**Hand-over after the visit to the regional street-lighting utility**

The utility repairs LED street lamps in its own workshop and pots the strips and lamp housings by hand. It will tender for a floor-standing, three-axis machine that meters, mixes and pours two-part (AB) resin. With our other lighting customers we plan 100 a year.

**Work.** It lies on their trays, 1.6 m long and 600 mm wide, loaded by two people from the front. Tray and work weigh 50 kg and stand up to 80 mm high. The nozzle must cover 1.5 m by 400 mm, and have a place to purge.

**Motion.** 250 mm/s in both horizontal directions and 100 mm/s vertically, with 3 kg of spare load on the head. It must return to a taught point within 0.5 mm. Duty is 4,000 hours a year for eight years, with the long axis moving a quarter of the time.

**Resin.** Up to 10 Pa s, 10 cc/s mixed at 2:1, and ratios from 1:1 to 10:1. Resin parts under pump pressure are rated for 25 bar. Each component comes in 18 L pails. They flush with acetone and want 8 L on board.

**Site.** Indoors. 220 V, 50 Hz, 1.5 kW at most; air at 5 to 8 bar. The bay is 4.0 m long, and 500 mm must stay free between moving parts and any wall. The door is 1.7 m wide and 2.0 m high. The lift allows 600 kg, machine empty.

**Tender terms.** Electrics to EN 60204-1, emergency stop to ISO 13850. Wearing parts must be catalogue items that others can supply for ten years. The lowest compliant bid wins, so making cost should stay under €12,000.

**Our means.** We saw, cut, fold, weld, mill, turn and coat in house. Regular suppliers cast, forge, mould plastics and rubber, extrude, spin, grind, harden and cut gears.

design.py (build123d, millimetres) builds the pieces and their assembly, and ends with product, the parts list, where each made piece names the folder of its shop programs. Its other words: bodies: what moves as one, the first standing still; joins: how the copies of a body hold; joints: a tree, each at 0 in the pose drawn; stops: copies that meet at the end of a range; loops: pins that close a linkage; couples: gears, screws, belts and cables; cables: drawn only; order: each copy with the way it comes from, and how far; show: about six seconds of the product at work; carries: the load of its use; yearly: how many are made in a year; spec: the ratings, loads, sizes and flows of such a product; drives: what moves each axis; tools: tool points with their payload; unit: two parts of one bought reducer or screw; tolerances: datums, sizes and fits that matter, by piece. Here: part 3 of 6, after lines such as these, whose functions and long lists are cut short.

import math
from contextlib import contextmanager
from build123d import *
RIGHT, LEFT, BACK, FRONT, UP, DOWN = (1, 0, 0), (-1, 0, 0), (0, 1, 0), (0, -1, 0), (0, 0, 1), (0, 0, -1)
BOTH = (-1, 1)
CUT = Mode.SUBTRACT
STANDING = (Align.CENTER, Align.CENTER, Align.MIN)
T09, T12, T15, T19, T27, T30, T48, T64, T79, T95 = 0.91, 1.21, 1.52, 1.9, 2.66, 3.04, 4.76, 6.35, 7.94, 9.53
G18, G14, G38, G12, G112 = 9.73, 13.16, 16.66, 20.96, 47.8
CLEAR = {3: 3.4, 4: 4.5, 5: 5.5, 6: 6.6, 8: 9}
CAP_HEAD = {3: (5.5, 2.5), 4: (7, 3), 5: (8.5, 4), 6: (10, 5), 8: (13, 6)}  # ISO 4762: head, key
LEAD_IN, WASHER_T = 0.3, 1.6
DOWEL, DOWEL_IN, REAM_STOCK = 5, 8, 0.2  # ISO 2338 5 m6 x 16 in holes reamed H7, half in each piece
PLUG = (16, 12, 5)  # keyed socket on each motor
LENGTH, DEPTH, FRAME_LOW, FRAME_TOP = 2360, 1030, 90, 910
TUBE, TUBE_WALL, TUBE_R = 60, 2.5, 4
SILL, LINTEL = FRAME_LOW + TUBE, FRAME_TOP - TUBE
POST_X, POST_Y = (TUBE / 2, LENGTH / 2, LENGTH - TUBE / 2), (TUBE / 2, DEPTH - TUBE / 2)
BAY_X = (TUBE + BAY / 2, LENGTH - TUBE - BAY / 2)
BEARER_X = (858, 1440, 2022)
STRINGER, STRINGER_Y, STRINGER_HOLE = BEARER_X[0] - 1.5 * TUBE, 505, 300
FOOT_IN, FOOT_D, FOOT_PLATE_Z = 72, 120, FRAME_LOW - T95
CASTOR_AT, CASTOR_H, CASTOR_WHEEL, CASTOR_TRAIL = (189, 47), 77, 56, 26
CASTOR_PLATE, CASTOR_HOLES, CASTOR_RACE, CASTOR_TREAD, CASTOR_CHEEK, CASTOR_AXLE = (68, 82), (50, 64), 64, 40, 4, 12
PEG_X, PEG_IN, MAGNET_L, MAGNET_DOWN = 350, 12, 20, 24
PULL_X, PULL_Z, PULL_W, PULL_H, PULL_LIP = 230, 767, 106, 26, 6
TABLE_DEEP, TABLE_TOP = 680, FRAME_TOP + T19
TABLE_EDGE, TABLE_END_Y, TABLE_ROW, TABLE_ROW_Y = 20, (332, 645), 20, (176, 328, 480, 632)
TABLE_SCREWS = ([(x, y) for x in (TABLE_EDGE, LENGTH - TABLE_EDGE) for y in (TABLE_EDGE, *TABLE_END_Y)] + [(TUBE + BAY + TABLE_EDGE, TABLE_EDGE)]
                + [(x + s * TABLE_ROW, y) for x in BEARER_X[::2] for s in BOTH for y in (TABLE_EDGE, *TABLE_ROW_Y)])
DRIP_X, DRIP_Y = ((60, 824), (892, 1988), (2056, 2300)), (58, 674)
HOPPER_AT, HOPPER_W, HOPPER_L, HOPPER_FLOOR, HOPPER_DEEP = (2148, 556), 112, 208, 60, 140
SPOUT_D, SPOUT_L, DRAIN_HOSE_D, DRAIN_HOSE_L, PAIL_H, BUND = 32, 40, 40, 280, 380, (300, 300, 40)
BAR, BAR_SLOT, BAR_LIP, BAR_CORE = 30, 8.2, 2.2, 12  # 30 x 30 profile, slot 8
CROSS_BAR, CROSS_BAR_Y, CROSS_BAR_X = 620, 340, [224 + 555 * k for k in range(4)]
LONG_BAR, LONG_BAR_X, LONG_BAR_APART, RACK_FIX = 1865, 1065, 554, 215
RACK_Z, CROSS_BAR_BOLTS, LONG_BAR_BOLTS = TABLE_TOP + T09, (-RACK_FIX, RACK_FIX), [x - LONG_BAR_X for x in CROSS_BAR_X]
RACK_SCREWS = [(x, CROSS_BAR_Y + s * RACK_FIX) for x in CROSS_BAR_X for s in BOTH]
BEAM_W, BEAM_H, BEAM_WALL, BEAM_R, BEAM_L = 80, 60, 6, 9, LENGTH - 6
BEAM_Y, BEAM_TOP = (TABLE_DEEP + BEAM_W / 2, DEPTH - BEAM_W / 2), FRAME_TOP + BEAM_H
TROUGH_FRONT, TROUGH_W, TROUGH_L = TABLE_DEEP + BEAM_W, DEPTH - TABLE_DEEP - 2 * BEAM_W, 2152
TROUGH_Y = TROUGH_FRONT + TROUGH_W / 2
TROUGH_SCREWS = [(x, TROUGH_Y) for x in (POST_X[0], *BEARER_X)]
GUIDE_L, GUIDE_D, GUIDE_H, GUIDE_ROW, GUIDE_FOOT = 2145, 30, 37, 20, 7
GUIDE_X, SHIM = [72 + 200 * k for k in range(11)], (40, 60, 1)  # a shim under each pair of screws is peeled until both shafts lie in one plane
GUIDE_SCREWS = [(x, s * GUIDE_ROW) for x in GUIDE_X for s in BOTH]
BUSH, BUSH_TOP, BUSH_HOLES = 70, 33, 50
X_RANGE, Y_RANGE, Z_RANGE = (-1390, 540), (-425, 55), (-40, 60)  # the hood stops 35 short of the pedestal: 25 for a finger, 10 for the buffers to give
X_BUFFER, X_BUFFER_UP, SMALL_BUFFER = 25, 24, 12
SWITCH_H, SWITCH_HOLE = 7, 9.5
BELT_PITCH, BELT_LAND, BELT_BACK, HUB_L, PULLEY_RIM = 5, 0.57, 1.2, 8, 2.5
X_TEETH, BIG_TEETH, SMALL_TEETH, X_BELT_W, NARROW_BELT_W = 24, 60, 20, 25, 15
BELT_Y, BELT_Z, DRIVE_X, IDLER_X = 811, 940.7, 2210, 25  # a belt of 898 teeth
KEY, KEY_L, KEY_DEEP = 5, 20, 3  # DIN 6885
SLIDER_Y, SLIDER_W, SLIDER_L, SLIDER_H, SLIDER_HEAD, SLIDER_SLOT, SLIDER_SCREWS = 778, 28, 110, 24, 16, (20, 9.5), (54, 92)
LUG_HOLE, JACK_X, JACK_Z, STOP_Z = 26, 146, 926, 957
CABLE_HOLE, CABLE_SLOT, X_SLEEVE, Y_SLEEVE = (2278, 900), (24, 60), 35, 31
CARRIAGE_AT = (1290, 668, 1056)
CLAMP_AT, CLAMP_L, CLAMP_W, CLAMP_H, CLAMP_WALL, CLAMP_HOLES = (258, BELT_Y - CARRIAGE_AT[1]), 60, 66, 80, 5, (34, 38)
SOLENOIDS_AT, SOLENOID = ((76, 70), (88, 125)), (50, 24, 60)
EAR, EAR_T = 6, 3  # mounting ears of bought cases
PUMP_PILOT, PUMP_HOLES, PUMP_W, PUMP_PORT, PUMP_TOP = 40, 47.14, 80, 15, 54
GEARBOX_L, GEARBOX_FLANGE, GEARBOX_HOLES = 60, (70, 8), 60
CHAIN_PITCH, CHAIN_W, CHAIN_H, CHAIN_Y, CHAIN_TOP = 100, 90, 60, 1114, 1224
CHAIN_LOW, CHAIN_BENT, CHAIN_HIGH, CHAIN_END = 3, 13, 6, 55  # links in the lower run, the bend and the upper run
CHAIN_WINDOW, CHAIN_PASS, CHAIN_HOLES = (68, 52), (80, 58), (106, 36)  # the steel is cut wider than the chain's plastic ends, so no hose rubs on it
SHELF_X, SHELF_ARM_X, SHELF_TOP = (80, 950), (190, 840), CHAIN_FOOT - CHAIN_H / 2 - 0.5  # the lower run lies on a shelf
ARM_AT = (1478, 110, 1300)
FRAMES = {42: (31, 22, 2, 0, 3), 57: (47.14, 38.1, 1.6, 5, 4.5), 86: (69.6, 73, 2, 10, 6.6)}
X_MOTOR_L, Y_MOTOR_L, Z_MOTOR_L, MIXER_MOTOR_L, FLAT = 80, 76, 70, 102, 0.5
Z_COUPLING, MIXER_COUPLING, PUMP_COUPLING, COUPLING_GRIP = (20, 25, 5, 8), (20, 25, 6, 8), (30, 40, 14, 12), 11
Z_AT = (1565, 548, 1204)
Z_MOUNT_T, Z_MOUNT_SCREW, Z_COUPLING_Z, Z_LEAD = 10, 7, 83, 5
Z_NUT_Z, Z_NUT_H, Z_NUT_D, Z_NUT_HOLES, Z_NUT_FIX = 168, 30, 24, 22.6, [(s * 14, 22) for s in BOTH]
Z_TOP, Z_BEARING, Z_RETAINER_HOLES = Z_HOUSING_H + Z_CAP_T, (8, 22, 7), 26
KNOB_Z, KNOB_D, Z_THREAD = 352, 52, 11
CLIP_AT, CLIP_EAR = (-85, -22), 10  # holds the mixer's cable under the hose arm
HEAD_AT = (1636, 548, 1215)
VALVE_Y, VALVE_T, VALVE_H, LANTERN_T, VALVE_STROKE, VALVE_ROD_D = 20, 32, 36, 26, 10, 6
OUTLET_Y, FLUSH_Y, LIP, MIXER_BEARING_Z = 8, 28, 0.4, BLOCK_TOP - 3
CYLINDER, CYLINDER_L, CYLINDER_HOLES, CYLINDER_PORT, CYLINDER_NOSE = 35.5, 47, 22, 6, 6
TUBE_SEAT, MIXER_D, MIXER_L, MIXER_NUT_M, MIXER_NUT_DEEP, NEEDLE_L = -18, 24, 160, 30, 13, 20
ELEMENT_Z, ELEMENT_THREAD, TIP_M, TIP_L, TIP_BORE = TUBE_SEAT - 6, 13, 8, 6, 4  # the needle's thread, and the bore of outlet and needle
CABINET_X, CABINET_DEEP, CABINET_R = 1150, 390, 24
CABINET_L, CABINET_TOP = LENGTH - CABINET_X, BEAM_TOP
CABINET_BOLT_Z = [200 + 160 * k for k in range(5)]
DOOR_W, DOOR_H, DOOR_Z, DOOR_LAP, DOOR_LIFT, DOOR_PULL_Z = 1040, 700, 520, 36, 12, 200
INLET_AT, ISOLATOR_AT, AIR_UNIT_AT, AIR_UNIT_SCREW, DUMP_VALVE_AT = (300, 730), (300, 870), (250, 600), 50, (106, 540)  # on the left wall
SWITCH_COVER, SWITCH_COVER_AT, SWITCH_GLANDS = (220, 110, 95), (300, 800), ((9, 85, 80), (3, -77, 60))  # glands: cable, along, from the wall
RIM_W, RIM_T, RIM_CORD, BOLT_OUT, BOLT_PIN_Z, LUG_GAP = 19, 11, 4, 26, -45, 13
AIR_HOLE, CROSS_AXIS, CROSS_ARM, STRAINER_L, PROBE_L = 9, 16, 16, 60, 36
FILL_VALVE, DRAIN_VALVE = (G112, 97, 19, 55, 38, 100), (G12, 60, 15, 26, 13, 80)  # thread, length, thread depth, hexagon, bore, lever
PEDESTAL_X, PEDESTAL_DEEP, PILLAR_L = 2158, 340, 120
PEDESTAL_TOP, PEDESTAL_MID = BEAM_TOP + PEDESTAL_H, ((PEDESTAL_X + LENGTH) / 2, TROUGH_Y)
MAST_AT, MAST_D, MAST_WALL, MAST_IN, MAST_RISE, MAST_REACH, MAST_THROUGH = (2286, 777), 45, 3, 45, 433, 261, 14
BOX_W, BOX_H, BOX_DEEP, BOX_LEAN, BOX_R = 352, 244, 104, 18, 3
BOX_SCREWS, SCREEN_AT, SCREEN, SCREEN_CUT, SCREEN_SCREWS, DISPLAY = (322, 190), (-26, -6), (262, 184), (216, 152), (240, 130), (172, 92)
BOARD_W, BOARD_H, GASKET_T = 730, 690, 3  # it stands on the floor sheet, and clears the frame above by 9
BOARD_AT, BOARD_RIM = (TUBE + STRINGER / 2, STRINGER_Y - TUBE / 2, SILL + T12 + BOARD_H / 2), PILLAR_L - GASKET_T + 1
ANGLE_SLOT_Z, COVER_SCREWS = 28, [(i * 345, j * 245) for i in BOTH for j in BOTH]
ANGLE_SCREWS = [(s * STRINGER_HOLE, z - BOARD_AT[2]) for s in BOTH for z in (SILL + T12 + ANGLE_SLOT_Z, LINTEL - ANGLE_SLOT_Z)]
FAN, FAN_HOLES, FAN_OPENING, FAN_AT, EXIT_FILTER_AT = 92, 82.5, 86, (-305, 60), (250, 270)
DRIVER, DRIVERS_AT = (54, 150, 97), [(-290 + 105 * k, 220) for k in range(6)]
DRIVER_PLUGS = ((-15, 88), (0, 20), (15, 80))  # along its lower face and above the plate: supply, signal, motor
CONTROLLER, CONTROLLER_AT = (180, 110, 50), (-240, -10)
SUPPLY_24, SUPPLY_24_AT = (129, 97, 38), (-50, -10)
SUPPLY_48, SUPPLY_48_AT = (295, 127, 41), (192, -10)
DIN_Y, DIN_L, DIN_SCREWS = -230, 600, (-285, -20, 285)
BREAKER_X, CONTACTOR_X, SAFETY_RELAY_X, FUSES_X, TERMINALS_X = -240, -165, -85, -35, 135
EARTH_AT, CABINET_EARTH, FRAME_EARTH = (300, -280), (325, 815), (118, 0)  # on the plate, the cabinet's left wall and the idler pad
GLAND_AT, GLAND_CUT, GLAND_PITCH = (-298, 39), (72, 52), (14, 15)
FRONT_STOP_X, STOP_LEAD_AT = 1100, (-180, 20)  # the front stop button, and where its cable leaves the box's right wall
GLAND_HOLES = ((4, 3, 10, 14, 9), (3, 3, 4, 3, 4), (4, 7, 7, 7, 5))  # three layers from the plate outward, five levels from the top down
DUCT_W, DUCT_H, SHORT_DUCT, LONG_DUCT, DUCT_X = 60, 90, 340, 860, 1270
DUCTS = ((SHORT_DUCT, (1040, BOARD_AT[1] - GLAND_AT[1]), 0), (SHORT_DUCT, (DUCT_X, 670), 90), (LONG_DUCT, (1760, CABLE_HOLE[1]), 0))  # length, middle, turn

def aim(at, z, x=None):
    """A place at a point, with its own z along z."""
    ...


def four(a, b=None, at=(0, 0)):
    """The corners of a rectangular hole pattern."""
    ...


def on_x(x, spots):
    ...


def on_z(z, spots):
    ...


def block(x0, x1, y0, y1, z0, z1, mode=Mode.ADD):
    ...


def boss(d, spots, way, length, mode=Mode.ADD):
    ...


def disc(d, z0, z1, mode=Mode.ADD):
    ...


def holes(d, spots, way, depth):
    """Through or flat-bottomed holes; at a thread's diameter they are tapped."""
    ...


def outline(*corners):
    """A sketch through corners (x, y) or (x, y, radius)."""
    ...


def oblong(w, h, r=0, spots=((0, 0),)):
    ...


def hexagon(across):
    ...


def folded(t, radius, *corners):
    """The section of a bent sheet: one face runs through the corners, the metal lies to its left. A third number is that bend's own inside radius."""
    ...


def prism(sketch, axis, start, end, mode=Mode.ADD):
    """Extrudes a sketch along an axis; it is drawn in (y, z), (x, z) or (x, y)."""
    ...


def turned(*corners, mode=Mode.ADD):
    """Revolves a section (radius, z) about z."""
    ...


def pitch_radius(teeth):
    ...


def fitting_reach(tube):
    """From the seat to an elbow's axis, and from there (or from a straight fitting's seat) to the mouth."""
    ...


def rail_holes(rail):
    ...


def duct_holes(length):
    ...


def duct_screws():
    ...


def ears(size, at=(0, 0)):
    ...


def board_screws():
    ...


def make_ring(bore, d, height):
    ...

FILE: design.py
def make_swing_bolt():
    with BuildPart() as bolt:
        boss(20, [(0, -6, 0)], BACK, 12)
        disc(10, 0, 65)
        holes(10.1, [(0, -6, 0)], BACK, 12)
    return bolt.part


def make_hinge_pin():
    grip = LUG_GAP + 2 * T48 + 0.3
    with BuildPart() as pin:
        turned((0, -2.5), (7, -2.5), (7, 0), (5, 0), (5, grip), (4, grip), (4, grip + 1.05), (5, grip + 1.05), (5, grip + 3), (4.5, grip + 3.5), (0, grip + 3.5))
    return pin.part


def make_pin_clip():
    with BuildPart() as clip:
        disc(16, 0, 1)
        disc(8, 0, 1, CUT)
        block(-8, 0, -3.5, 3.5, 0, 1, CUT)
    return clip.part


def make_eye_nut():
    with BuildPart() as nut:
        turned((0, 0), (12.5, 0), (12.5, 4), (8, 11), (0, 11))
        with Locations(aim((0, 0, 24), RIGHT)):
            Torus(17, 4.5)
        disc(10, 0, 13, CUT)
    return nut.part


def make_o_ring(bore, cord):
    with BuildPart() as ring:
        Torus((bore + cord) / 2, cord / 2)
    return ring.part


def make_lip_seal(bore, d, height):
    with BuildPart() as seal:
        turned((bore / 2 + 0.3, 0), (d / 2, 0), (d / 2, height), (bore / 2 + 0.3, height), (bore / 2 - LIP, 0.7 * height), (bore / 2 - LIP, 0.3 * height))
    return seal.part


def make_grommet(t=T27):
    with BuildPart() as grommet:
        turned((3, 2), (6.5, 2, 1), (6.5, 0), (4.5, 0), (4.5, -t), (5.2, -t), (4.3, -t - 2.5), (3, -t - 2.5))
    return grommet.part


def make_oval_grommet():
    w, h = CABLE_SLOT
    with BuildPart() as grommet:
        for more, low, high, mode in ((5, 0, 2, Mode.ADD), (0, -T79, 0, Mode.ADD), (1.4, -T79 - 2, -T79, Mode.ADD), (-4, -T79 - 2, 2, CUT)):
            prism(oblong(w + more, h + more, w), "Z", low, high, mode)
    return grommet.part


def make_cable_clip():
    with BuildPart() as clip:
        prism(outline((-4.5, 0), (CLIP_EAR + 5, 0), (CLIP_EAR + 5, 1.5), (4.5, 1.5), (4.5, 7.5, 4), (-4.5, 7.5, 4)), "X", -5, 5)
        prism(oblong(6, 12, 3), "X", -5, 5, CUT)
        holes(CLEAR[4], [(0, CLIP_EAR, 0)], UP, 1.5)
    return clip.part


def make_buffer(d, height, m):
    with BuildPart() as buffer:
        turned((0, -6), (m / 2, -6), (m / 2, 0), (d / 2, 0), (d / 2, height, 1), (0, height))
    return buffer.part


# ---------------------------------------------------------------- bought: base fittings

def make_levelling_foot():
    with BuildPart() as foot:
        turned((0, 0), (FOOT_D / 2, 0), (FOOT_D / 2, 12, 8), (22, 26, 20), (14, 26), (14, 32), (8, 32), (8, 125), (0, 125))
        prism(hexagon(24), "Z", 32, 42)
    return foot.part


def make_castor_fork():
    axle, inside = CASTOR_WHEEL / 2 - CASTOR_H, CASTOR_TREAD / 2 + 0.3
    outside = inside + CASTOR_CHEEK
    with BuildPart() as fork:
        prism(oblong(*CASTOR_PLATE, 6), "Z", -4, 0)
        holes(CLEAR[8], on_z(0, four(*CASTOR_HOLES)), DOWN, 4)
        disc(CASTOR_RACE, -15, -4)
        prism(outline((-26, -15), (CASTOR_TRAIL - 6, axle - 10, 6), (CASTOR_TRAIL + 14, axle - 10, 8), (28, -15)), "Y", -outside, outside)
        block(-30, 50, -inside, inside, -CASTOR_H, -18.5, CUT)
        boss(CASTOR_AXLE, [(CASTOR_TRAIL, -outside - 3, axle)], BACK, 2 * (outside + 3))
    return fork.part


def make_castor_wheel():
    bore, side = CASTOR_AXLE / 2 + 0.05, CASTOR_TREAD / 2
    with BuildPart() as wheel:
        turned((bore, -side), (CASTOR_WHEEL / 2, -side, 3), (CASTOR_WHEEL / 2, side, 3), (bore, side))
    return wheel.part


def make_pot_magnet():
    with BuildPart() as magnet:
        disc(16, 0, MAGNET_L)
        disc(5, -7, 0)
    return magnet.part


def make_recessed_pull():
    with BuildPart() as pull:
        prism(oblong(PULL_W + 10, PULL_H + 9, 4), "Z", -2, 0)
        prism(oblong(PULL_W, PULL_H, 1), "Z", 0, 14)
        prism(oblong(PULL_W - 3, PULL_H - 3, 1), "Z", -2, 12.5, CUT)
        block(-PULL_W / 2, PULL_W / 2, -PULL_H / 2, 1.5 + PULL_LIP - PULL_H / 2, -2, 0)  # the fingertips hook behind this lip
        for s in BOTH:
            prism(outline((s * PULL_H / 2, T12 + 0.05), (s * (PULL_H / 2 + 0.65), T12 + 0.05), (s * PULL_H / 2, 6)), "X", -20, 20)
    return pull.part


def make_waste_pail():
    with BuildPart() as pail:
        turned((0, 0), (130, 0), (146, PAIL_H - 10), (152, PAIL_H - 10), (152, PAIL_H), (144, PAIL_H), (128, 2), (0, 2))
    return pail.part


def make_pail_lid():
    neck = DRAIN_HOSE_D / 2 + 0.2
    with BuildPart() as lid:
        turned((neck, 0), (152, 0), (152, -10), (154, -10), (154, 2, 1), (neck + 2, 2), (neck + 2, 15), (neck, 15))
    return lid.part


def make_hose_clip():
    r = DRAIN_HOSE_D / 2
    with BuildPart() as clip:
        disc(DRAIN_HOSE_D + 1.4, 0, 9)
        block(r, r + 8, -10, 10, 0, 9)
        disc(DRAIN_HOSE_D - 0.6, 0, 9, CUT)
    return clip.part


# ---------------------------------------------------------------- bought: guides and drives

def make_x_guide():
    with BuildPart() as guide:
        prism(outline((-30, 0), (30, 0), (30, GUIDE_FOOT), (11, GUIDE_FOOT), (5, 19), (5, 24), (-5, 24), (-5, 19), (-11, GUIDE_FOOT), (-30, GUIDE_FOOT)), "X", 0, GUIDE_L)
        boss(GUIDE_D, [(0, 0, GUIDE_H)], RIGHT, GUIDE_L)
        holes(7, on_z(0, GUIDE_SCREWS), UP, GUIDE_FOOT)
        holes(8, [(GUIDE_L, 0, GUIDE_H)], LEFT, 18)
    return guide.part


def make_guide_shim():
    with BuildPart() as shim:
        prism(oblong(*SHIM[:2], 2), "Z", 0, SHIM[2])
        holes(7, [(0, s * GUIDE_ROW, 0) for s in BOTH], UP, SHIM[2])
    return shim.part


def make_x_bush():
    with BuildPart() as bush:
        block(-BUSH / 2, BUSH / 2, -BUSH / 2, BUSH / 2, -17, BUSH_TOP)
        holes(GUIDE_D + 0.06, [(-BUSH / 2, 0, 0)], RIGHT, BUSH)
        prism(outline((0, 0), (-11, -18), (11, -18)), "X", -BUSH / 2, BUSH / 2, CUT)
        holes(8, on_z(BUSH_TOP, four(BUSH_HOLES)), DOWN, 18)
    return bush.part


def rail_section(rail, play=0):
    w, h = rail[1] / 2 + play, rail[2]
    side = [(w, 0), (w, 0.45 * h + play), (w - 0.12 * h, 0.55 * h + play), (w - 0.12 * h, 0.7 * h - play), (w, 0.8 * h - play), (w, h + play)]
    return outline(*side, *[(-y, z) for y, z in side[::-1]])


def make_profile_rail(size):
    length, _, height, _, m, sunk = size
    with BuildPart() as rail:
        prism(rail_section(size), "X", -length / 2, length / 2)
        holes(CLEAR[m], [(x, 0, 0) for x in rail_holes(size)], UP, height)
        holes(CAP_HEAD[m][0] + 0.5, [(x, 0, height) for x in rail_holes(size)], DOWN, sunk)
    return rail.part


def make_rail_block(rail, size):
    height, gap, width, length, along, across, deep = size
    with BuildPart() as runner:
        block(-length / 2, length / 2, -width / 2, width / 2, gap, height - 0.5)
        block(-0.35 * length, 0.35 * length, -width / 2, width / 2, gap, height)
        prism(rail_section(rail, 0.03), "X", -length / 2, length / 2, CUT)
        holes(rail[4], on_z(height, four(along, across)), DOWN, deep)
    return runner.part


def socket(at, way):
    """A keyed socket for the lead's plug."""
    with Locations(aim(at, way)):
        Box(*PLUG, align=STANDING)
        with Locations((0, PLUG[1] / 2)):
            Box(4, 3, PLUG[2], align=STANDING)


def make_motor(frame, length, shaft, lead):
    square, pilot, pilot_h, flange, hole = FRAMES[frame]
    with BuildPart() as motor:
        prism(oblong(frame, frame, frame / 14), "Z", -length, 0)
        if flange:
            prism(oblong(frame / 2, frame / 2, hole, four(square + frame / 2 - 2 * hole)), "Z", -length, -flange, CUT)
        disc(pilot, 0, pilot_h)
        holes(hole, on_z(0, four(square)), DOWN, flange or 7)
        disc(shaft + 0.06, -20, pilot_h, CUT)
        socket((0, 0, -length) if lead == DOWN else Vector(lead) * frame / 2 + Vector(0, 0, PLUG[0] - length), lead)
    return motor.part


def make_flat_shaft(d, length, start=-19.9):
    with BuildPart() as shaft:
        disc(d, start, length)
        block(d / 2 - FLAT, d, -d, d, max(3, length - 28), length, CUT)
    return shaft.part


def pulley_wheel(teeth, belt):
    r, half = pitch_radius(teeth), belt / 2 + 1
    with BuildSketch(mode=Mode.PRIVATE) as wheel:
        Circle(r - BELT_LAND)
        with PolarLocations(r - BELT_LAND - 0.55, teeth):
            Circle(1.6, mode=CUT)
    prism(wheel.sketch, "Z", -half, half)
    if teeth < BIG_TEETH:  # the large pulley has no flanges, so that its belt slides on from the side
        boss(2 * r + 4, [(0, 0, half), (0, 0, -belt / 2 - PULLEY_RIM)], UP, PULLEY_RIM - 1)


def hub_screw_z(belt):
    return -belt / 2 - PULLEY_RIM - HUB_L / 2


def make_pulley(teeth, belt, bore, keyed=False):
    low = hub_screw_z(belt) - HUB_L / 2
    with BuildPart() as pulley:
        pulley_wheel(teeth, belt)
        disc(bore + 17, low, low + HUB_L + PULLEY_RIM - 1)
        disc(bore, low, belt, CUT)
        if keyed:
            block(0, bore / 2 + KEY - KEY_DEEP + 0.3, -KEY / 2, KEY / 2, low, belt, CUT)
        holes(4, [(0, 0, hub_screw_z(belt))], RIGHT, bore + 9)
    return pulley.part


def make_idler(teeth, belt):
    with BuildPart() as idler:
        pulley_wheel(teeth, belt)
        disc(14.06, -belt, belt, CUT)
    return idler.part


def make_belt(first, second, centres, width):
    """Round two pulleys on the x axis; its teeth lie in their grooves"""
    with BuildPart() as belt:
        for offset, mode in ((BELT_BACK, Mode.ADD), (-BELT_LAND, CUT)):
            a, b = pitch_radius(first) + offset, pitch_radius(second) + offset
            lean = math.asin((a - b) / centres)
            p, q = (a * math.sin(lean), a * math.cos(lean)), (centres + b * math.sin(lean), b * math.cos(lean))
            with BuildSketch():
                with BuildLine():
                    Line(q, p)
                    ThreePointArc(p, (-a, 0), (p[0], -p[1]))
                    Line((p[0], -p[1]), (q[0], -q[1]))
                    ThreePointArc((q[0], -q[1]), (centres + b, 0), q)
                make_face()
            extrude(amount=width / 2, both=True, mode=mode)
    return belt.part


def make_clamp_plate(length, width, t, m, pattern, belt):
    """Its teeth hold the belt; a land on each side takes the screws' preload, metal to metal."""
    with BuildPart() as plate:
        block(-length / 2, length / 2, -width / 2, width / 2, -t, 0)
        for s in BOTH:
            block(-length / 2, length / 2, s * (belt + 1) / 2, s * width / 2, 0, BELT_BACK + BELT_LAND)
        holes(m, on_z(-t, four(*pattern)), UP, 2 * t)
        count = length // BELT_PITCH
        grooves = oblong(3.2, belt + 1, spots=[(BELT_PITCH * (k - (count - 1) / 2), 0) for k in range(count)])
        prism(grooves, "Z", -2.1, 0, CUT)
    return plate.part


def make_key():
    with BuildPart() as key:
        prism(oblong(KEY, KEY_L, KEY / 2), "X", 0, KEY)
    return key.part


def race(size):
    return size[0] + 0.32 * (size[1] - size[0])


def make_inner_ring(size):
    return make_ring(size[0], race(size), size[2])


def make_outer_ring(size):
    return make_ring(race(size) + 0.06, size[1], size[2])


def make_coupling(d, length, first, second):
    with BuildPart() as coupling:
        turned((first / 2, 0), (d / 2, 0), (d / 2, 0.38 * length), (d / 2 - 1, 0.38 * length), (d / 2 - 1, 0.62 * length), (d / 2, 0.62 * length),
               (d / 2, length), (second / 2, length), (second / 2, length / 2), (first / 2, length / 2))
        holes(4, [(0, 0, k * length) for k in (0.2, 0.8)], RIGHT, d)
    return coupling.part


def make_ball_screw():
    low, shoulder = Z_COUPLING_Z + 14, Z_TOP - 2 * Z_BEARING[2]
    with BuildPart() as screw:
        disc(8, low, Z_TOP + Z_THREAD)
        disc(12, low + 13, shoulder)
        disc(6, Z_TOP, KNOB_Z + 16)
        block(4 - FLAT, 4, -4, 4, low, low + COUPLING_GRIP, CUT)
        block(3 - FLAT, 3, -3, 3, KNOB_Z, KNOB_Z + 16, CUT)
    return screw.part


def make_ball_nut():
    with BuildPart() as nut:
        disc(40, -10, 0)
        prism(oblong(10, 40, spots=[(s * 20, 0) for s in BOTH]), "Z", -10, 0, CUT)
        disc(Z_NUT_D, 0, Z_NUT_H - 1)
        disc(12.06, -10, Z_NUT_H, CUT)
        holes(CLEAR[4], on_z(0, four(Z_NUT_HOLES)), DOWN, 10)
    return nut.part


def make_round_knob():
    """It turns with the screw, so knob and stem are smooth all round."""
    with BuildPart() as knob:
        turned((3, 0), (9, 0), (9, 14), (KNOB_D / 2, 18, 5), (KNOB_D / 2, 30, 6), (0, 30), (0, 16), (3, 16))
        holes(4, [(0, 0, 7)], RIGHT, 9)
    return knob.part


def make_gear_motor():
    (flange, t), end = GEARBOX_FLANGE, -GEARBOX_L - Y_MOTOR_L
    with BuildPart() as motor:
        prism(oblong(flange, flange, 4), "Z", -t, 0)
        disc(58, -GEARBOX_L, 0)
        prism(oblong(57, 57, 8), "Z", end, 12 - GEARBOX_L)
        disc(PUMP_PILOT - 0.04, 0, 1.6)
        disc(14.06, -20, 2, CUT)
        holes(CLEAR[5], on_z(0, four(GEARBOX_HOLES)), DOWN, t)
        socket((-28.5, 0, end + PLUG[0]), LEFT)
    return motor.part


def make_gear_pump():
    half = PUMP_W / 2
    with BuildPart() as pump:
        prism(outline((-36, -half), (36, -half), (PUMP_TOP, -20), (PUMP_TOP, 20), (36, half), (-36, half)), "Z", -2 * PUMP_PORT, 0)  # ported body
        boss(78, [(10, 0, -2 * PUMP_PORT)], DOWN, 18)  # cavity plate
        boss(76, [(10, 0, -48)], DOWN, 20)  # cover
        boss(13, on_z(-68, four(40, at=(10, 0))), DOWN, 8)
        disc(PUMP_PILOT - 0.04, 0, 12)  # packed gland
        prism(hexagon(32), "Z", 12, 22)
        disc(12.06, 0, 22, CUT)
        holes(5, on_z(0, four(PUMP_HOLES)), DOWN, 13)
        holes(9, [(0, -half, -PUMP_PORT)], BACK, PUMP_W)
        for s in BOTH:
            holes(G38, [(0, s * half, -PUMP_PORT)], (0, -s, 0), 12)
        holes(G14, [(PUMP_TOP, 0, -PUMP_PORT)], LEFT, 11)  # gauge port of the delivery side
        holes(4, [(PUMP_TOP, 0, -PUMP_PORT)], LEFT, PUMP_TOP)
    return pump.part


def chain_cheeks(start, end, inside):
    for s in BOTH:
        prism(oblong(end - start + CHAIN_H, CHAIN_H, CHAIN_H, [((start + end) / 2, 0)]), "Y", *sorted((s * inside, s * (inside + 5))))


def chain_lids(start, end, half):
    for s in BOTH:
        block(start, end, -half, half, s * CHAIN_WINDOW[1] / 2, s * CHAIN_H / 2)


def chain_pins(*along):
    for s in BOTH:
        boss(16, [(x, s * (CHAIN_W / 2 - 6), 0) for x in along], (0, s, 0), 5.5)


def make_chain_inner_link():
    with BuildPart() as link:
        chain_cheeks(0, CHAIN_PITCH, CHAIN_W / 2 - 10.3)
        chain_lids(5, CHAIN_PITCH - 5, CHAIN_W / 2 - 10.3)
        chain_pins(0, CHAIN_PITCH)
    return link.part


def make_chain_outer_link():
    with BuildPart() as link:
        chain_cheeks(0, CHAIN_PITCH, CHAIN_W / 2 - 5)
        chain_lids(5, CHAIN_PITCH - 5, CHAIN_W / 2 - 10.6)
        chain_lids(24, CHAIN_PITCH - 24, CHAIN_W / 2 - 5)
        holes(16.2, [(x, -CHAIN_W / 2, 0) for x in (0, CHAIN_PITCH)], BACK, CHAIN_W)
    return link.part


def make_chain_end(pins=False):
    """It pivots on the last link: with bores on an inner link, or with pins in an outer one; the flange of that end has M5 inserts."""
    with BuildPart() as end:
        chain_cheeks(0, CHAIN_END, CHAIN_W / 2 - (10.3 if pins else 5))
        block(CHAIN_END, CHAIN_PITCH, -60, 60, -CHAIN_H, CHAIN_H, CUT)
        block(CHAIN_END - (10 if pins else 5), CHAIN_END, -60, 60, -CHAIN_H / 2, CHAIN_H / 2)
        prism(oblong(*CHAIN_WINDOW), "X", 0, CHAIN_END, CUT)
        if pins:
            chain_pins(0)
        else:
            holes(16.2, [(0, -CHAIN_W / 2, 0)], BACK, CHAIN_W)
        holes(5 if pins else CLEAR[5], on_x(CHAIN_END, four(*CHAIN_HOLES)), LEFT, 10)
    return end.part


# ---------------------------------------------------------------- bought: fluid parts

def make_ball_valve(size, vent=0):
    thread, length, deep, across, bore, _ = size
    with BuildPart() as valve:
        prism(hexagon(across), "Z", -length / 2, length / 2)
        disc(1.2 * across, deep - length / 2, length / 2 - deep)
        boss(0.4 * across, [(0, 0, 0)], BACK, 0.6 * across + 10)
        Sphere(0.72 * bore + 0.03, mode=CUT)
        holes(0.2 * across + 0.06, [(0, 0, 0)], BACK, 2 * across)
        disc(bore, -length / 2, length / 2, CUT)
        holes(thread, [(0, 0, -length / 2), (0, 0, length / 2 - deep)], UP, deep)
        if vent:
            holes(vent, [(0, 0, 0)], LEFT, across)
    return valve.part


def make_valve_lever(size, vent=0):
    _, length, _, across, bore, reach = size
    out = 0.6 * across + 11
    with BuildPart() as lever:
        Sphere(0.72 * bore)
        boss(0.2 * across, [(0, 0, 0)], BACK, out + 5)
        disc(bore, -length / 2, length / 2, CUT)
        prism(oblong(18, reach + 9, 9, [(0, (reach - 9) / 2)]), "Y", out, out + 4)
        if vent:  # shut, this side hole faces the tank, and the ball's bore the body's vent
            holes(vent, [(0, 0, 0)], RIGHT, bore)
    return lever.part


def make_fitting(thread, tube, *mouths):
    """Straight, or an elbow or tee with mouths along x."""
    height, reach = fitting_reach(tube)
    with BuildPart() as fitting:
        disc(thread, -min(0.7 * thread, 6), 0)
        prism(hexagon(math.ceil(thread + 2.5)), "Z", 0, 5)
        disc(tube + 3.5, 0, height if mouths else reach)
        for way in mouths:
            boss(tube + 5, [Vector(0, 0, height) - Vector(way) * (tube / 2 + 2.5)], way, reach + tube / 2 + 2.5)
        disc(min(0.65 * tube, 0.78 * thread), -6, height if mouths else reach, CUT)
        for way in mouths:
            holes(0.75 * tube, [Vector(0, 0, height) - Vector(way) * tube / 2], way, reach + tube / 2)
    return fitting.part


def make_screw_in(across, d, height, probe=0):
    """Relief valve, pressure switch and level sensor, all G1/4."""
    with BuildPart() as body:
        disc(G14, -9, 0)
        prism(hexagon(across), "Z", 0, 5)
        disc(d, 0, height)
        if probe:
            disc(8, -probe, 0)
    return body.part


def make_air_cross():
    """Male toward the tank (-z) and the vent valve (+y), female for the gauge (+z) and the relief valve (-y)."""
    top = CROSS_AXIS + CROSS_ARM
    with BuildPart() as cross:
        disc(18, 0, top)
        disc(G14, -9, 0)
        boss(17, [(0, -CROSS_ARM, CROSS_AXIS)], BACK, 2 * CROSS_ARM)
        boss(G14, [(0, CROSS_ARM, CROSS_AXIS)], BACK, 9)
        disc(8, -9, top, CUT)
        holes(7, [(0, -CROSS_ARM, CROSS_AXIS)], BACK, 2 * CROSS_ARM + 9)
        disc(G14, top - 10, top, CUT)
        holes(G14, [(0, -CROSS_ARM, CROSS_AXIS)], BACK, 10)
    return cross.part


def make_tank_gauge():
    with BuildPart() as gauge:
        prism(hexagon(14), "Z", 0, 8)
        turned((0, -9), (G14 / 2, -9), (G14 / 2, 8), (20, 8, 2), (20, 30), (18.5, 30), (18.5, 28), (0, 28))
    return gauge.part


def make_port_plug():
    with BuildPart() as plug:
        disc(5, -5, 0)
        disc(8, 0, 0.5)  # its captive sealing ring
        prism(hexagon(7), "Z", 0.5, 3.5)
    return plug.part


def make_strainer():
    _, _, deep, across, bore, _ = DRAIN_VALVE
    with BuildPart() as strainer:
        disc(G12, -12, 0)
        prism(hexagon(across), "Z", 0, STRAINER_L)
        boss(22, [(0, 0, 16)], (1, 0, 1), 48)  # the screen comes out here
        disc(bore, -12, STRAINER_L, CUT)
        disc(G12, STRAINER_L - deep, STRAINER_L, CUT)
    return strainer.part


def make_air_cylinder():
    with BuildPart() as cylinder:
        prism(oblong(CYLINDER, CYLINDER, 4), "Z", 0, CYLINDER_L)
        disc(10.06, 0, CYLINDER_L, CUT)
        disc(20.06, 14, 22 + VALVE_STROKE, CUT)
        holes(CLEAR[4], on_z(0, four(CYLINDER_HOLES)), UP, CYLINDER_L)
        holes(5, [(CYLINDER / 2, 0, z) for z in (CYLINDER_PORT, CYLINDER_L - CYLINDER_PORT)], LEFT, 5)
    return cylinder.part


def make_cylinder_rod():
    collar = CYLINDER_L + VALVE_STROKE
    with BuildPart() as rod:
        disc(10, -CYLINDER_NOSE, collar + 20)
        disc(20, 14 + VALVE_STROKE, 22 + VALVE_STROKE)
        disc(20, collar, collar + 10)  # sets the stroke, and so the suck-back
        prism(hexagon(14), "Z", collar + 10, collar + 15)
        disc(4, -CYLINDER_NOSE, 4, CUT)
    return rod.part


def make_mixer_tube():
    r = MIXER_D / 2
    with BuildPart() as tube:
        turned((r - 2, 0), (r + 2, 0), (r + 2, -3), (r, -3), (r, 18 - MIXER_L), (5.5, 9 - MIXER_L), (5.5, -MIXER_L), (TIP_M / 2, -MIXER_L),
               (TIP_M / 2, TIP_L - MIXER_L), (TIP_BORE / 2, TIP_L - MIXER_L), (TIP_BORE / 2, 10 - MIXER_L), (r - 2, 19 - MIXER_L))
    return tube.part


def make_mixer_element():
    with BuildPart() as element:
        disc(10, 28 - MIXER_L, 0)
        with Locations(*[Pos(0, 0, -24 - 11 * k) * Rot(0, 0, 90 * k) * Rot(35, 0, 0) for k in range(10)]):
            Box(MIXER_D - 6.5, 1.5, 9)
        disc(5, -ELEMENT_THREAD, 0, CUT)
    return element.part


def make_needle():
    with BuildPart() as needle:
        turned((TIP_BORE / 2, TIP_L), (TIP_M / 2, TIP_L), (TIP_M / 2, -0.5), (5.5, -0.5), (5.5, -6), (TIP_BORE / 2 + 0.5, -9),
               (TIP_BORE / 2 + 0.5, -NEEDLE_L), (TIP_BORE / 2, -NEEDLE_L))
    return needle.part


def make_air_unit():
    with BuildPart() as unit:
        block(-65, 65, -22, 22, 0, 46)
        boss(38, [(0, -22, 24)], FRONT, 80)  # filter bowl
        boss(30, [(s * 42, 22, 24) for s in BOTH], BACK, 42)  # line and tank regulators
        boss(38, [(s * 42, 0, 46) for s in BOTH], UP, 18)  # gauges
        disc(12, -28, 0)  # inlet plug
        disc(7, -28, 10, CUT)
        holes(5, [(s * AIR_UNIT_SCREW, 0, 0) for s in BOTH], UP, 10)
    return unit.part


# ---------------------------------------------------------------- bought: electrics

def case(size):
    w, h, deep = size
    prism(oblong(w, h, 2), "Z", 0, deep)
    prism(oblong(w + 4 * EAR, 20, 3), "Z", 0, EAR_T)
    holes(CLEAR[4], on_z(0, ears(size)), UP, EAR_T)


def make_case(size):
    with BuildPart() as unit:
        case(size)
        prism(oblong(size[0] - 16, 3, spots=[(0, 8 * k) for k in range(-3, 4)]), "Z", size[2] - 2, size[2], CUT)
    return unit.part


def make_drive():
    with BuildPart() as drive:
        add(make_case(DRIVER))
        for along, height in DRIVER_PLUGS:
            socket((along, -DRIVER[1] / 2, height), FRONT)
    return drive.part


def make_filter(deep):
    with BuildPart() as frame:
        prism(oblong(FAN, FAN, 4), "Z", 0, deep)
        prism(oblong(FAN - 22, 6, spots=[(0, 8 * k) for k in range(-4, 5)]), "Z", 0, deep, CUT)
        holes(4, on_z(0, four(FAN_HOLES)), UP, 10)
    return frame.part


def make_cover_gasket():
    with BuildPart() as gasket:
        prism(oblong(BOARD_W + 8, BOARD_H, 3), "Z", 0, GASKET_T)
        prism(oblong(BOARD_W - 16, BOARD_H - 24), "Z", 0, GASKET_T, CUT)
    return gasket.part


def gland_hole(layer, level):
    return (2 - level) * GLAND_PITCH[0], (layer - 1) * GLAND_PITCH[1]


def make_gland_plate():
    with BuildPart() as plate:
        for more, low, high in ((10, 0, 5), (0, -T19, 0), (1.4, -T19 - 2, -T19)):
            prism(oblong(GLAND_CUT[0] + more, GLAND_CUT[1] + more, 4), "Z", low, high)
        for layer, sizes in enumerate(GLAND_HOLES):
            for level, d in enumerate(sizes):
                holes(d, on_z(5, [gland_hole(layer, level)]), DOWN, 10)
    return plate.part


def make_cable_tray(length):
    half = DUCT_W / 2
    with BuildPart() as tray:
        prism(folded(T09, T09, (-half, DUCT_H), (-half, 0), (half, 0), (half, DUCT_H)), "X", -length / 2, length / 2)
        holes(CLEAR[4], on_z(0, duct_holes(length)), UP, T09)
    return tray.part


def make_switch_cover():
    """Open toward the cabinet's wall; two glands let the mains and earth leads out."""
    w, h, deep = SWITCH_COVER
    with BuildPart() as cover:
        case(SWITCH_COVER)
        prism(oblong(w - 5, h - 5, 1), "Z", 0, deep - 2.5, CUT)
        for d, along, height in SWITCH_GLANDS:
            boss(d + 10, [(along, h / 2, height)], BACK, 16)
            holes(d, [(along, h / 2 + 16, height)], FRONT, 20)
    return cover.part


def make_solenoid_valve(coils=(1,)):
    with BuildPart() as valve:
        case((*SOLENOID[:2], 36))
        for s in coils:
            block(2 * s, 24 * s, -11, 11, 36, SOLENOID[2])
    return valve.part


def make_din_rail():
    with BuildPart() as rail:  # EN 60715, 35 x 7.5
        side = [(13.5, 0), (13.5, 6.5), (17.5, 6.5), (17.5, 7.5), (12.5, 7.5), (12.5, 1)]
        prism(outline(*side, *[(-y, z) for y, z in side[::-1]]), "X", -DIN_L / 2, DIN_L / 2)
        holes(CLEAR[4], [(x, 0, 0) for x in DIN_SCREWS], UP, 1)
    return rail.part


def make_din_unit(size):
    w, h, deep = size
    with BuildPart() as unit:
        block(-w / 2, w / 2, -h / 2, h / 2, 1, 0.75 * deep)
        block(-w / 2, w / 2, -h / 4, h / 4, 1, deep)
        side = [(17.6, 1), (16.7, 3.5), (16.7, 6.45), (17.55, 6.45), (17.55, 7.5)]
        prism(outline(*side, *[(-y, z) for y, z in side[::-1]]), "X", -w / 2, w / 2, CUT)
        poles = int(w // 10)
        holes(5, [(w * ((k + 0.5) / poles - 0.5), s * 0.38 * h, 0.75 * deep) for k in range(poles) for s in BOTH], DOWN, 4)
    return unit.part


def make_earth_tag():
    with BuildPart() as tag:
        disc(9, 0, 1)
        block(-16, 0, -2.5, 2.5, 0, 1)
        block(-18, -9, -2.5, 2.5, 0, 5)
        disc(4.3, 0, 1, CUT)
    return tag.part


def make_home_switch():
    with BuildPart() as switch:
        prism(oblong(26, 16, 2), "Z", 0, SWITCH_H)
        holes(CLEAR[3], [(s * SWITCH_HOLE, 0, 0) for s in BOTH], UP, SWITCH_H)
        prism(oblong(6, 10, 3), "Z", SWITCH_H - 1, SWITCH_H, CUT)
    return switch.part


def make_panel_unit(*steps):
    """A unit for a 22 mm cut-out; steps (diameter, top) stand before the panel."""
    with BuildPart() as unit:
        disc(22, -16, 0)
        disc(20, -35, 0)
        for (d, top), (_, low) in zip(steps, ((0, 0), *steps)):
            disc(d, low, top)
    return unit.part


def make_switch_block():
    with BuildPart() as contacts:
        prism(oblong(48, 48, 4), "Z", 0, 50)
        disc(22, 0, 35, CUT)
    return contacts.part


def make_beacon_lens():
    return make_ring(30, 44, 60)


def make_touch_screen():
    with BuildPart() as screen:
        prism(oblong(*SCREEN, 5), "Z", 0, 7)
        chamfer(screen.edges().group_by(Axis.Z)[-1], 3)
        prism(oblong(*SCREEN_CUT, 2), "Z", -36, 0)
        prism(oblong(SCREEN[0] - 26, SCREEN[1] - 26, 2), "Z", 6.5, 7, CUT)  # the bezel's inner step
        prism(oblong(*DISPLAY), "Z", 5, 7, CUT)
        holes(4, on_z(0, four(*SCREEN_SCREWS)), UP, 5.5)
    return screen.part


def make_screen_glass():
    with BuildPart() as glass:
        prism(oblong(*DISPLAY), "Z", 5, 6.5)
    return glass.part


# ---------------------------------------------------------------- where each copy sits, in the order of assembly

PLACES, BODIES, JOINS, JOINTS = {}, {"frame": []}, [], []
steps, moving = [[]], ["frame"]
BASE = Location()
X_DRIVE, CARRIAGE, ARM, Z_AXIS, HEAD = Pos(DRIVE_X, BELT_Y, BELT_Z), Pos(*CARRIAGE_AT), Pos(*ARM_AT), Pos(*Z_AT), Pos(*HEAD_AT)
BOARD = aim(BOARD_AT, FRONT, RIGHT)
MAST = Pos(*MAST_AT, PEDESTAL_TOP - MAST_IN)
BOX_BACK = MAST * aim((MAST_REACH, 0, MAST_RISE), (math.cos(math.radians(BOX_LEAN)), 0, math.sin(math.radians(BOX_LEAN))), BACK)
BOX = BOX_BACK * Pos(0, 0, T48 / 2)


def point(place, at=(0, 0, 0)):
    return [round(v, 4) for v in (place * Pos(*at)).position]


def heading(place, way=UP):
    return [round(v, 6) for v in (place * Pos(*way)).position - place.position]


@contextmanager
def on(body):
    """What is put inside belongs to this body."""
    moving.append(body)
    yield
    moving.pop()


@contextmanager
def aside(name, way=UP, travel=150, **how):
    """What is put inside is built on the bench, and goes in as one."""
    steps.append([])
    yield
    built = steps.pop()
    steps[-1].append({"group": name, "steps": built})
    step(["@" + name], way, travel, **how)


def step(names, way=UP, travel=150, **how):
    steps[-1].append({"put": names, **(how or {"from": list(way), "travel": travel})})


def one(piece, place, body=None):
    PLACES.setdefault(piece, []).append(place)
    name = f"{piece}-{len(PLACES[piece])}"
    BODIES.setdefault(body or moving[-1], []).append(name)
    return name


def put(piece, place, way=UP, travel=150, join=(), **how):
    """One copy in one step; join is the kind of join, then the copies that it is joined to."""
    name = one(piece, place)
    step([name], way, travel, **how)
    JOINS.extend([name, other, join[0]] for other in join[1:])
    return name


def fit(piece, datum, spots, out, travel=40, join=(), then=()):
    """Screws, nuts and the like, which stand along out and come from there; then: further moves to the outside."""
    names = [one(piece, datum * aim(spot, out)) for spot in spots]
    path = {"path": [heading(datum, move) for move in (Vector(out) * travel, *then)]} if then else {}
    step(names, heading(datum, out), travel, **path)
    JOINS.extend([name, other, join[0]] for name in names for other in join[1:])
    return names


def hinge(body, place, way=UP, parent=None, **more):
    JOINTS.append({"name": body, "type": "hinge", "on": parent or moving[-1], "moves": body, "at": point(place), "axis": heading(place, way), **more})


def slide(name, body, at, way, limits):
    JOINTS.append({"name": name, "type": "slide", "on": moving[-1], "moves": body, "at": at, "axis": list(way), "range": list(limits)})


def unit(fixed, turning, place, body, way=UP, travel=150):
    """A bought unit: its fixed part, and its moving part on another body."""
    names = [one(fixed, place), one(turning, place, body)]
    step(names, way, travel)
    return names


def set_screw(place, radius, z):
    """An M4 x 6 along the place's x, with its tip on a flat or key at this radius."""
    fit("Set screw M4x6", place, [(radius + 6, 0, z)], RIGHT, 15)


def bearing(name, place, body, way, pressed_on=None):
    """Its rings slide into their seats and lie between shoulders, unless the inner one is pressed on."""
    _, inner = unit(f"{name} outer ring", f"{name} inner ring", place, body, way, 120)
    if pressed_on:
        JOINS.append([inner, pressed_on, "press"])


def rivet_nuts(tube, datum, spots, out=UP):
    fit("Rivet nut", datum, spots, out, join=("crimp", tube))


def dowels(held_in, datum, spots, out):
    """Pressed half their length into the face at these spots."""
    fit("Dowel", datum * Pos(Vector(out) * -DOWEL_IN), spots, out, join=("press", held_in))


def earth_point(place, *way_in):
    """A screw for the earth wire alone, on bare metal."""
    put("Earth tag", place, heading(place), 30)
    fit("Toothed washer", place, [(0, 0, 1)], UP, then=way_in)
    fit("Button screw M4x6", place, [(0, 0, 1.5)], UP, then=way_in)


def home_switch(place):
    put("Home switch", place, heading(place), 30)
    fit("Button screw M3x12", place, [(s * SWITCH_HOLE, 0, SWITCH_H) for s in BOTH], UP, 20)


def eared(piece, datum, size, at, **how):
    put(piece, datum * Pos(*at), heading(datum), **how)
    fit("Button screw M4x10", datum, on_z(EAR_T, ears(size, at)), UP)


def panel_unit(piece, nut, place, *way_in):
    put(piece, place, heading(place), 50)
    fit(nut, place, [(0, 0, -T15)], DOWN, then=way_in)


# Welded frame. Each opening's datum lies on its outer face at the floor, with y inward.
LOW, HIGH, MIDDLE = FRAME_LOW + TUBE / 2, FRAME_TOP - TUBE / 2, (FRAME_LOW + FRAME_TOP) / 2

ACROSS = Rot(0, 0, 90)
posts, sills, heads, openings = {}, {}, {}, []
for row, y in enumerate(POST_Y):
    if row:  # the cross rails are welded to the front ladder, and the rear ladder to them
        for k, name in ((0, "Left end rail"), (2, "Right end rail")):
            sills[k] = put("End sill", Pos(POST_X[k], DEPTH / 2, LOW) * ACROSS, BACK, join=("weld", posts[0, k]))
            heads[k] = put(name, Pos(POST_X[k], DEPTH / 2, HIGH) * ACROSS, BACK, join=("weld", posts[0, k]))
            openings.append(("End panel", Pos(LENGTH * k / 2, DEPTH / 2) * Rot(0, 0, 90 * (k - 1)), sills[k], heads[k]))
        for x in BEARER_X:
            put("Floor rail", Pos(x, DEPTH / 2, LOW) * ACROSS, BACK, join=("weld", sills[0, x > POST_X[1]]))
            put("Bearer", Pos(x, DEPTH / 2, HIGH) * ACROSS, BACK, join=("weld", heads[0, x > POST_X[1]]))
    for k, x in enumerate(POST_X):
        before = [rails[row, k - 1] for rails in (sills, heads) if k] + [rails[k] for rails in (sills, heads) if row and k != 1]
        posts[row, k] = put("Cabinet post" if row and k else "Post", Pos(x, y, MIDDLE), RIGHT, join=("weld", *before))
        if k < 2:
            sills[row, k] = put("Long sill", Pos(BAY_X[k], y, LOW) * Rot(0, 0, 180 * row), BACK, join=("weld", posts[row, k]))
            heads[row, k] = put("Head rail" if row else ("Left front rail", "Right front rail")[k], Pos(BAY_X[k], y, HIGH), BACK, join=("weld", posts[row, k]))
            if not (row and k):
                openings.append(("Long panel", Pos(BAY_X[k], DEPTH * row) * Rot(0, 0, 180 * row), sills[row, k], heads[row, k]))
for n, x in enumerate(BEARER_X, 1):
    JOINS += [[f"Floor rail-{n}", sills[1, x > POST_X[1]], "weld"], [f"Bearer-{n}", heads[1, x > POST_X[1]], "weld"]]
put("Stringer", Pos(BOARD_AT[0], STRINGER_Y, LOW), join=("weld", sills[0], "Floor rail-1"))
put("Stringer", Pos(BOARD_AT[0], STRINGER_Y, HIGH) * Rot(180, 0, 0), join=("weld", heads[0], "Bearer-1"))
for k, turn in enumerate((0, 0, 90)):
    put("Post cap", Pos(POST_X[k], POST_Y[0], FRAME_TOP) * Rot(0, 0, turn), join=("weld", posts[0, k]))
feet, castors = [], []
for (row, k), post in posts.items():
    corner = Pos(LENGTH * k / 2, DEPTH * row, FOOT_PLATE_Z)
    if k == 1:
        put("Middle plate", corner * Rot(0, 0, 180 * row), DOWN, 60, ("weld", post, sills[row, 0], sills[row, 1]))
    else:
        put("Corner plate", corner * Pos(0, 0, T95 / 2) * Rot(180 * row, 90 * k, 0), DOWN, 60, ("weld", post, sills[row, k // 2], sills[k]))
        castors.append(corner * Pos((1 - k) * CASTOR_AT[0], (1 - 2 * row) * CASTOR_AT[1]))
    feet.append(point(corner, ((1 - k) * FOOT_IN, (1 - 2 * row) * FOOT_IN, 0))[:2])
for _, opening, _, rail in openings:
    for s in BOTH:
        put("Magnet tab", opening * Pos(s * PEG_X, T12 + MAGNET_L, LINTEL), DOWN, join=("weld", rail))
for y in BEAM_Y:
    beam = put("Beam", Pos(LENGTH / 2, y, FRAME_TOP + BEAM_H / 2), join=("weld", heads[0], heads[2], "Bearer-1", "Bearer-2", "Bearer-3"))
    for s in BOTH:
        put("Beam cap", Pos((LENGTH + s * BEAM_L) / 2, y, FRAME_TOP + BEAM_H / 2) * Rot(0, 0, 90 - 90 * s), (s, 0, 0), join=("weld", beam))
put("Idler pad", Pos(IDLER_X, SLIDER_Y, FRAME_TOP), DOWN, join=("weld", "Beam-1", heads[0]))
put("Drive pad", Pos(DRIVE_X, BELT_Y, FRAME_TOP), DOWN, join=("weld", "Beam-1", "Beam-2", heads[2]))
put("Trough end", Pos(LENGTH, TROUGH_Y, FRAME_TOP + BEAM_H / 2), RIGHT, join=("weld", "Beam cap-2", "Beam cap-4"))
put("Drive guard", Pos(TROUGH_L + 1, TROUGH_Y, FRAME_TOP + BEAM_H / 2), join=("weld", "Beam-1", "Beam-2"))
STOP_X = CARRIAGE_AT[0] + CLAMP_AT[0] - CLAMP_L / 2 + X_RANGE[0] - X_BUFFER
for x, z in ((JACK_X, JACK_Z), (STOP_X - T95, STOP_Z)):
    put("Beam lug", Pos(x, TROUGH_FRONT, z), join=("weld", "Beam-1"))
arms = [put("Shelf arm", Pos(x, DEPTH), BACK, join=("weld", sills[1, 0])) for x in SHELF_ARM_X]
put("Chain shelf", Pos(0, CHAIN_Y, SHELF_TOP), join=("weld", *arms))

# Rivet nuts, set once the frame is coated
FLOOR_SCREWS = four(LENGTH - 2 * (TUBE - PEG_IN), 2 * PEG_X, (LENGTH / 2, DEPTH / 2))
STRINGER_SCREWS, PEGS = [(BOARD_AT[0] + s * STRINGER_HOLE, STRINGER_Y) for s in BOTH], [(s * PEG_X, PEG_IN, SILL) for s in BOTH]
for tube, x in ((heads[0], POST_X[0]), (heads[2], POST_X[2]), *((f"Bearer-{n}", x) for n, x in enumerate(BEARER_X, 1))):
    rivet_nuts(tube, BASE, on_z(FRAME_TOP, [(u, y) for u, y in TABLE_SCREWS + TROUGH_SCREWS if abs(u - x) < TUBE / 2 and y > TUBE]))
for k, x in enumerate(BEARER_X[::2]):
    rivet_nuts(heads[0, k], BASE, [(x + s * TABLE_ROW, TABLE_EDGE, FRAME_TOP) for s in BOTH])
rivet_nuts(sills[0], BASE, on_z(SILL, FLOOR_SCREWS[:2]))
rivet_nuts(sills[2], BASE, on_z(SILL, FLOOR_SCREWS[2:]))
rivet_nuts("Stringer-1", BASE, on_z(SILL, STRINGER_SCREWS))
rivet_nuts("Stringer-2", BASE, on_z(LINTEL, STRINGER_SCREWS), DOWN)
for _, opening, sill, _ in openings:
    rivet_nuts(sill, opening, PEGS)
for k in (1, 2):
    rivet_nuts(posts[1, k], BASE, [(POST_X[k], DEPTH, z) for z in CABINET_BOLT_Z], BACK)

# Feet and castors
for castor in castors:
    step([one("Castor fork", castor), one("Castor wheel", castor * aim((CASTOR_TRAIL, 0, CASTOR_WHEEL / 2 - CASTOR_H), BACK))], DOWN, 30)
    for s in BOTH:
        fit("Cap screw M8x12", castor, [(k * CASTOR_HOLES[0] / 2, s * CASTOR_HOLES[1] / 2, -4) for k in BOTH], DOWN, 14, then=[(0, 30 * s, 0), (0, 0, -60)])
fit("Foot nut", BASE, on_z(FOOT_PLATE_Z, feet), DOWN)
step([one("Levelling foot", Pos(*at)) for at in feet], DOWN, 80)

# Floor and controls
FLOOR_TOP = SILL + T12
with aside("floor", path=[[0, 0, 3], [-LENGTH, 0, 0]]):
    put("Floor sheet", Pos(LENGTH / 2, DEPTH / 2, SILL))
    put("Pail tray", Pos(*HOPPER_AT, FLOOR_TOP), join=("weld", "Floor sheet-1"))
    fit("Clinch nut M4", BASE, on_z(SILL, duct_screws()), DOWN, join=("press", "Floor sheet-1"))
fit("Button screw M5x16", BASE, on_z(FLOOR_TOP, FLOOR_SCREWS), UP)
for z, turn in ((FLOOR_TOP, 0), (LINTEL, 180)):
    for x, _ in STRINGER_SCREWS:
        angle = Pos(x, BOARD_AT[1] + T19, z) * Rot(0, turn, 0)
        put("Box angle", angle, FRONT, 600)
        fit("Button screw M5x16", angle, [(0, TUBE / 2 - T19, T27)], UP)
with aside("controls", path=[[0, 0, 4], [0, -5, 0], [-900, 0, 0]]):
    put("Electrical plate", BOARD * Pos(0, 0, -T19))
    for m, spots in ((4, board_screws()), (6, COVER_SCREWS)):
        fit(f"Clinch nut M{m}", BOARD, on_z(-T19, spots), DOWN, join=("press", "Electrical plate-1"))
    fit("Clinch nut M5", BOARD, on_z(0, ANGLE_SCREWS), UP, join=("press", "Electrical plate-1"))
    fan = BOARD * aim((FAN_AT[0], T19 - BOARD_H / 2, FAN_AT[1]), BACK, RIGHT)
    put("Filter fan", fan, FRONT)
    fit("Button screw M4x10", fan, on_z(-T19, four(FAN_HOLES)), DOWN)
    put("Gland plate", BOARD * aim((BOARD_W / 2, *GLAND_AT), RIGHT, BACK), RIGHT, 30, ("snap", "Electrical plate-1"))
    put("Box grommet", BOARD * aim((BOARD_W / 2, *STOP_LEAD_AT), RIGHT, BACK), RIGHT, 30, ("snap", "Electrical plate-1"))
    fit("Pillar", BOARD, on_z(0, COVER_SCREWS), UP, 150)
    for at in DRIVERS_AT[:5]:
        eared("Stepper drive", BOARD, DRIVER, at)
    eared("Mixer drive", BOARD, DRIVER, DRIVERS_AT[5])
    eared("Motion controller", BOARD, CONTROLLER, CONTROLLER_AT)
    eared("Supply 24 V", BOARD, SUPPLY_24, SUPPLY_24_AT)
    eared("Supply 48 V", BOARD, SUPPLY_48, SUPPLY_48_AT)
    put("DIN rail", BOARD * Pos(0, DIN_Y), FRONT)
    fit("Button screw M4x6", BOARD, [(x, DIN_Y, 1) for x in DIN_SCREWS], UP)
    earth_point(BOARD * Pos(*EARTH_AT))
fit("Button screw M5x10", BOARD, on_z(-T19 - T27, ANGLE_SCREWS), DOWN)
FRAME_TAG = Pos(IDLER_X, SLIDER_Y) * aim((*FRAME_EARTH, FRAME_TOP - T79), DOWN, LEFT)
earth_point(FRAME_TAG, (0, 0, 100), (300, 0, 0))
for name, x in (("Breaker", BREAKER_X), ("Contactor", CONTACTOR_X), ("Safety relay", SAFETY_RELAY_X), ("Fuse row", FUSES_X), ("Terminal row", TERMINALS_X)):
    put(name, BOARD * Pos(x, DIN_Y), FRONT, 600, ("snap", "DIN rail-1"))
COVER = BOARD * Pos(0, 0, PILLAR_L)
with aside("electrical cover", path=[[0, -20, 0], [-900, 0, 0]]):
    put("Electrical cover", COVER)
    put("Cover gasket", COVER * Pos(0, 0, -GASKET_T), BACK, join=("glue", "Electrical cover-1"))
    put("Exit filter", COVER * Pos(*EXIT_FILTER_AT, T15), FRONT)
    fit("Button screw M4x10", COVER, on_z(0, four(FAN_HOLES, at=EXIT_FILTER_AT)), DOWN)
fit("Button screw M6x12", COVER, on_z(T15, COVER_SCREWS), UP)
for length, at, turn in DUCTS:
    put("Long cable tray" if length == LONG_DUCT else "Short cable tray", Pos(*at, FLOOR_TOP) * Rot(0, 0, turn), path=[[0, 0, 100], [1500, 0, 0]])
fit("Button screw M4x6", BASE, on_z(FLOOR_TOP + T09, duct_screws()), UP)
FRONT_STOP = aim((FRONT_STOP_X, 0, HIGH), FRONT, RIGHT)
put("Stop button", FRONT_STOP, FRONT, 50)
fit("Panel nut", FRONT_STOP, [(0, 0, -TUBE_WALL)], DOWN, 90)
PAIL = Pos(*HOPPER_AT, FLOOR_TOP + T12)
step([one("Waste pail", PAIL), one("Pail lid", PAIL * Pos(0, 0, PAIL_H))], path=[[0, 0, BUND[2] + 5], [400, 0, 0]])
JOINS.append(["Waste pail-1", "Pail tray-1", "rests"])

# Table and rack
with aside("table"):
    put("Table", Pos(0, 0, FRAME_TOP))
    fit("Clinch nut M5", BASE, on_z(FRAME_TOP, RACK_SCREWS), DOWN, join=("press", "Table-1"))
fit("Button screw M5x16", BASE, on_z(TABLE_TOP, TABLE_SCREWS), UP)
DRIP_AT = [Pos(sum(x) / 2, sum(DRIP_Y) / 2, TABLE_TOP) for x in DRIP_X]
put("Left drip sheet", DRIP_AT[0])
put("Middle drip sheet", DRIP_AT[1])
DRAIN = Pos(*HOPPER_AT, TABLE_TOP - HOPPER_DEEP - T12)
with aside("hopper", UP, 480):
    put("Hopper trough", Pos(*HOPPER_AT, TABLE_TOP))
    for s in BOTH:
        put("Hopper side", Pos(*HOPPER_AT, TABLE_TOP) * Pos(s * (HOPPER_W + T12) / 2, 0), (s, 0, 0), join=("weld", "Hopper trough-1"))
    put("Hopper sheet", DRIP_AT[2], join=("weld", "Hopper side-1", "Hopper side-2"))
    put("Hopper spout", DRAIN * Pos(0, 0, -SPOUT_L), DOWN, join=("weld", "Hopper trough-1"))
    put("Drain hose", DRAIN * Pos(0, 0, -8 - DRAIN_HOSE_L), DOWN, join=("press", "Hopper spout-1"))  # stretched over the spout
    put("Hose clip", DRAIN * Pos(0, 0, -28), DOWN, DRAIN_HOSE_L, ("clamp", "Drain hose-1"))
JOINS.append(["Hopper sheet-1", "Table-1", "rests"])
LONG_BAR_Y = [CROSS_BAR_Y + s * LONG_BAR_APART / 2 for s in BOTH]
with aside("rack"):
    for x in CROSS_BAR_X:
        put("Cross bar", Pos(x, CROSS_BAR_Y, RACK_Z + BAR / 2) * ACROSS)
        for s, y in zip(BOTH, LONG_BAR_Y):
            put("Slot nut", Pos(x, y, RACK_Z + BAR - BAR_LIP) * ACROSS, (0, s, 0), 60)
    step([one("Long bar", Pos(LONG_BAR_X, y, RACK_Z + 1.5 * BAR)) for y in LONG_BAR_Y])
for name, z in (("Spring washer", 0), ("Cap screw M5x30", WASHER_T)):
    fit(name, Pos(0, 0, RACK_Z + (BAR + BAR_CORE) / 2 + z), on_z(0, RACK_SCREWS) + [(x, y, BAR) for x in CROSS_BAR_X for y in LONG_BAR_Y], UP, 50)

# Cabinet
CABINET = Pos(CABINET_X, DEPTH)
DOOR = CABINET * Pos(CABINET_L / 2, CABINET_DEEP, DOOR_Z)
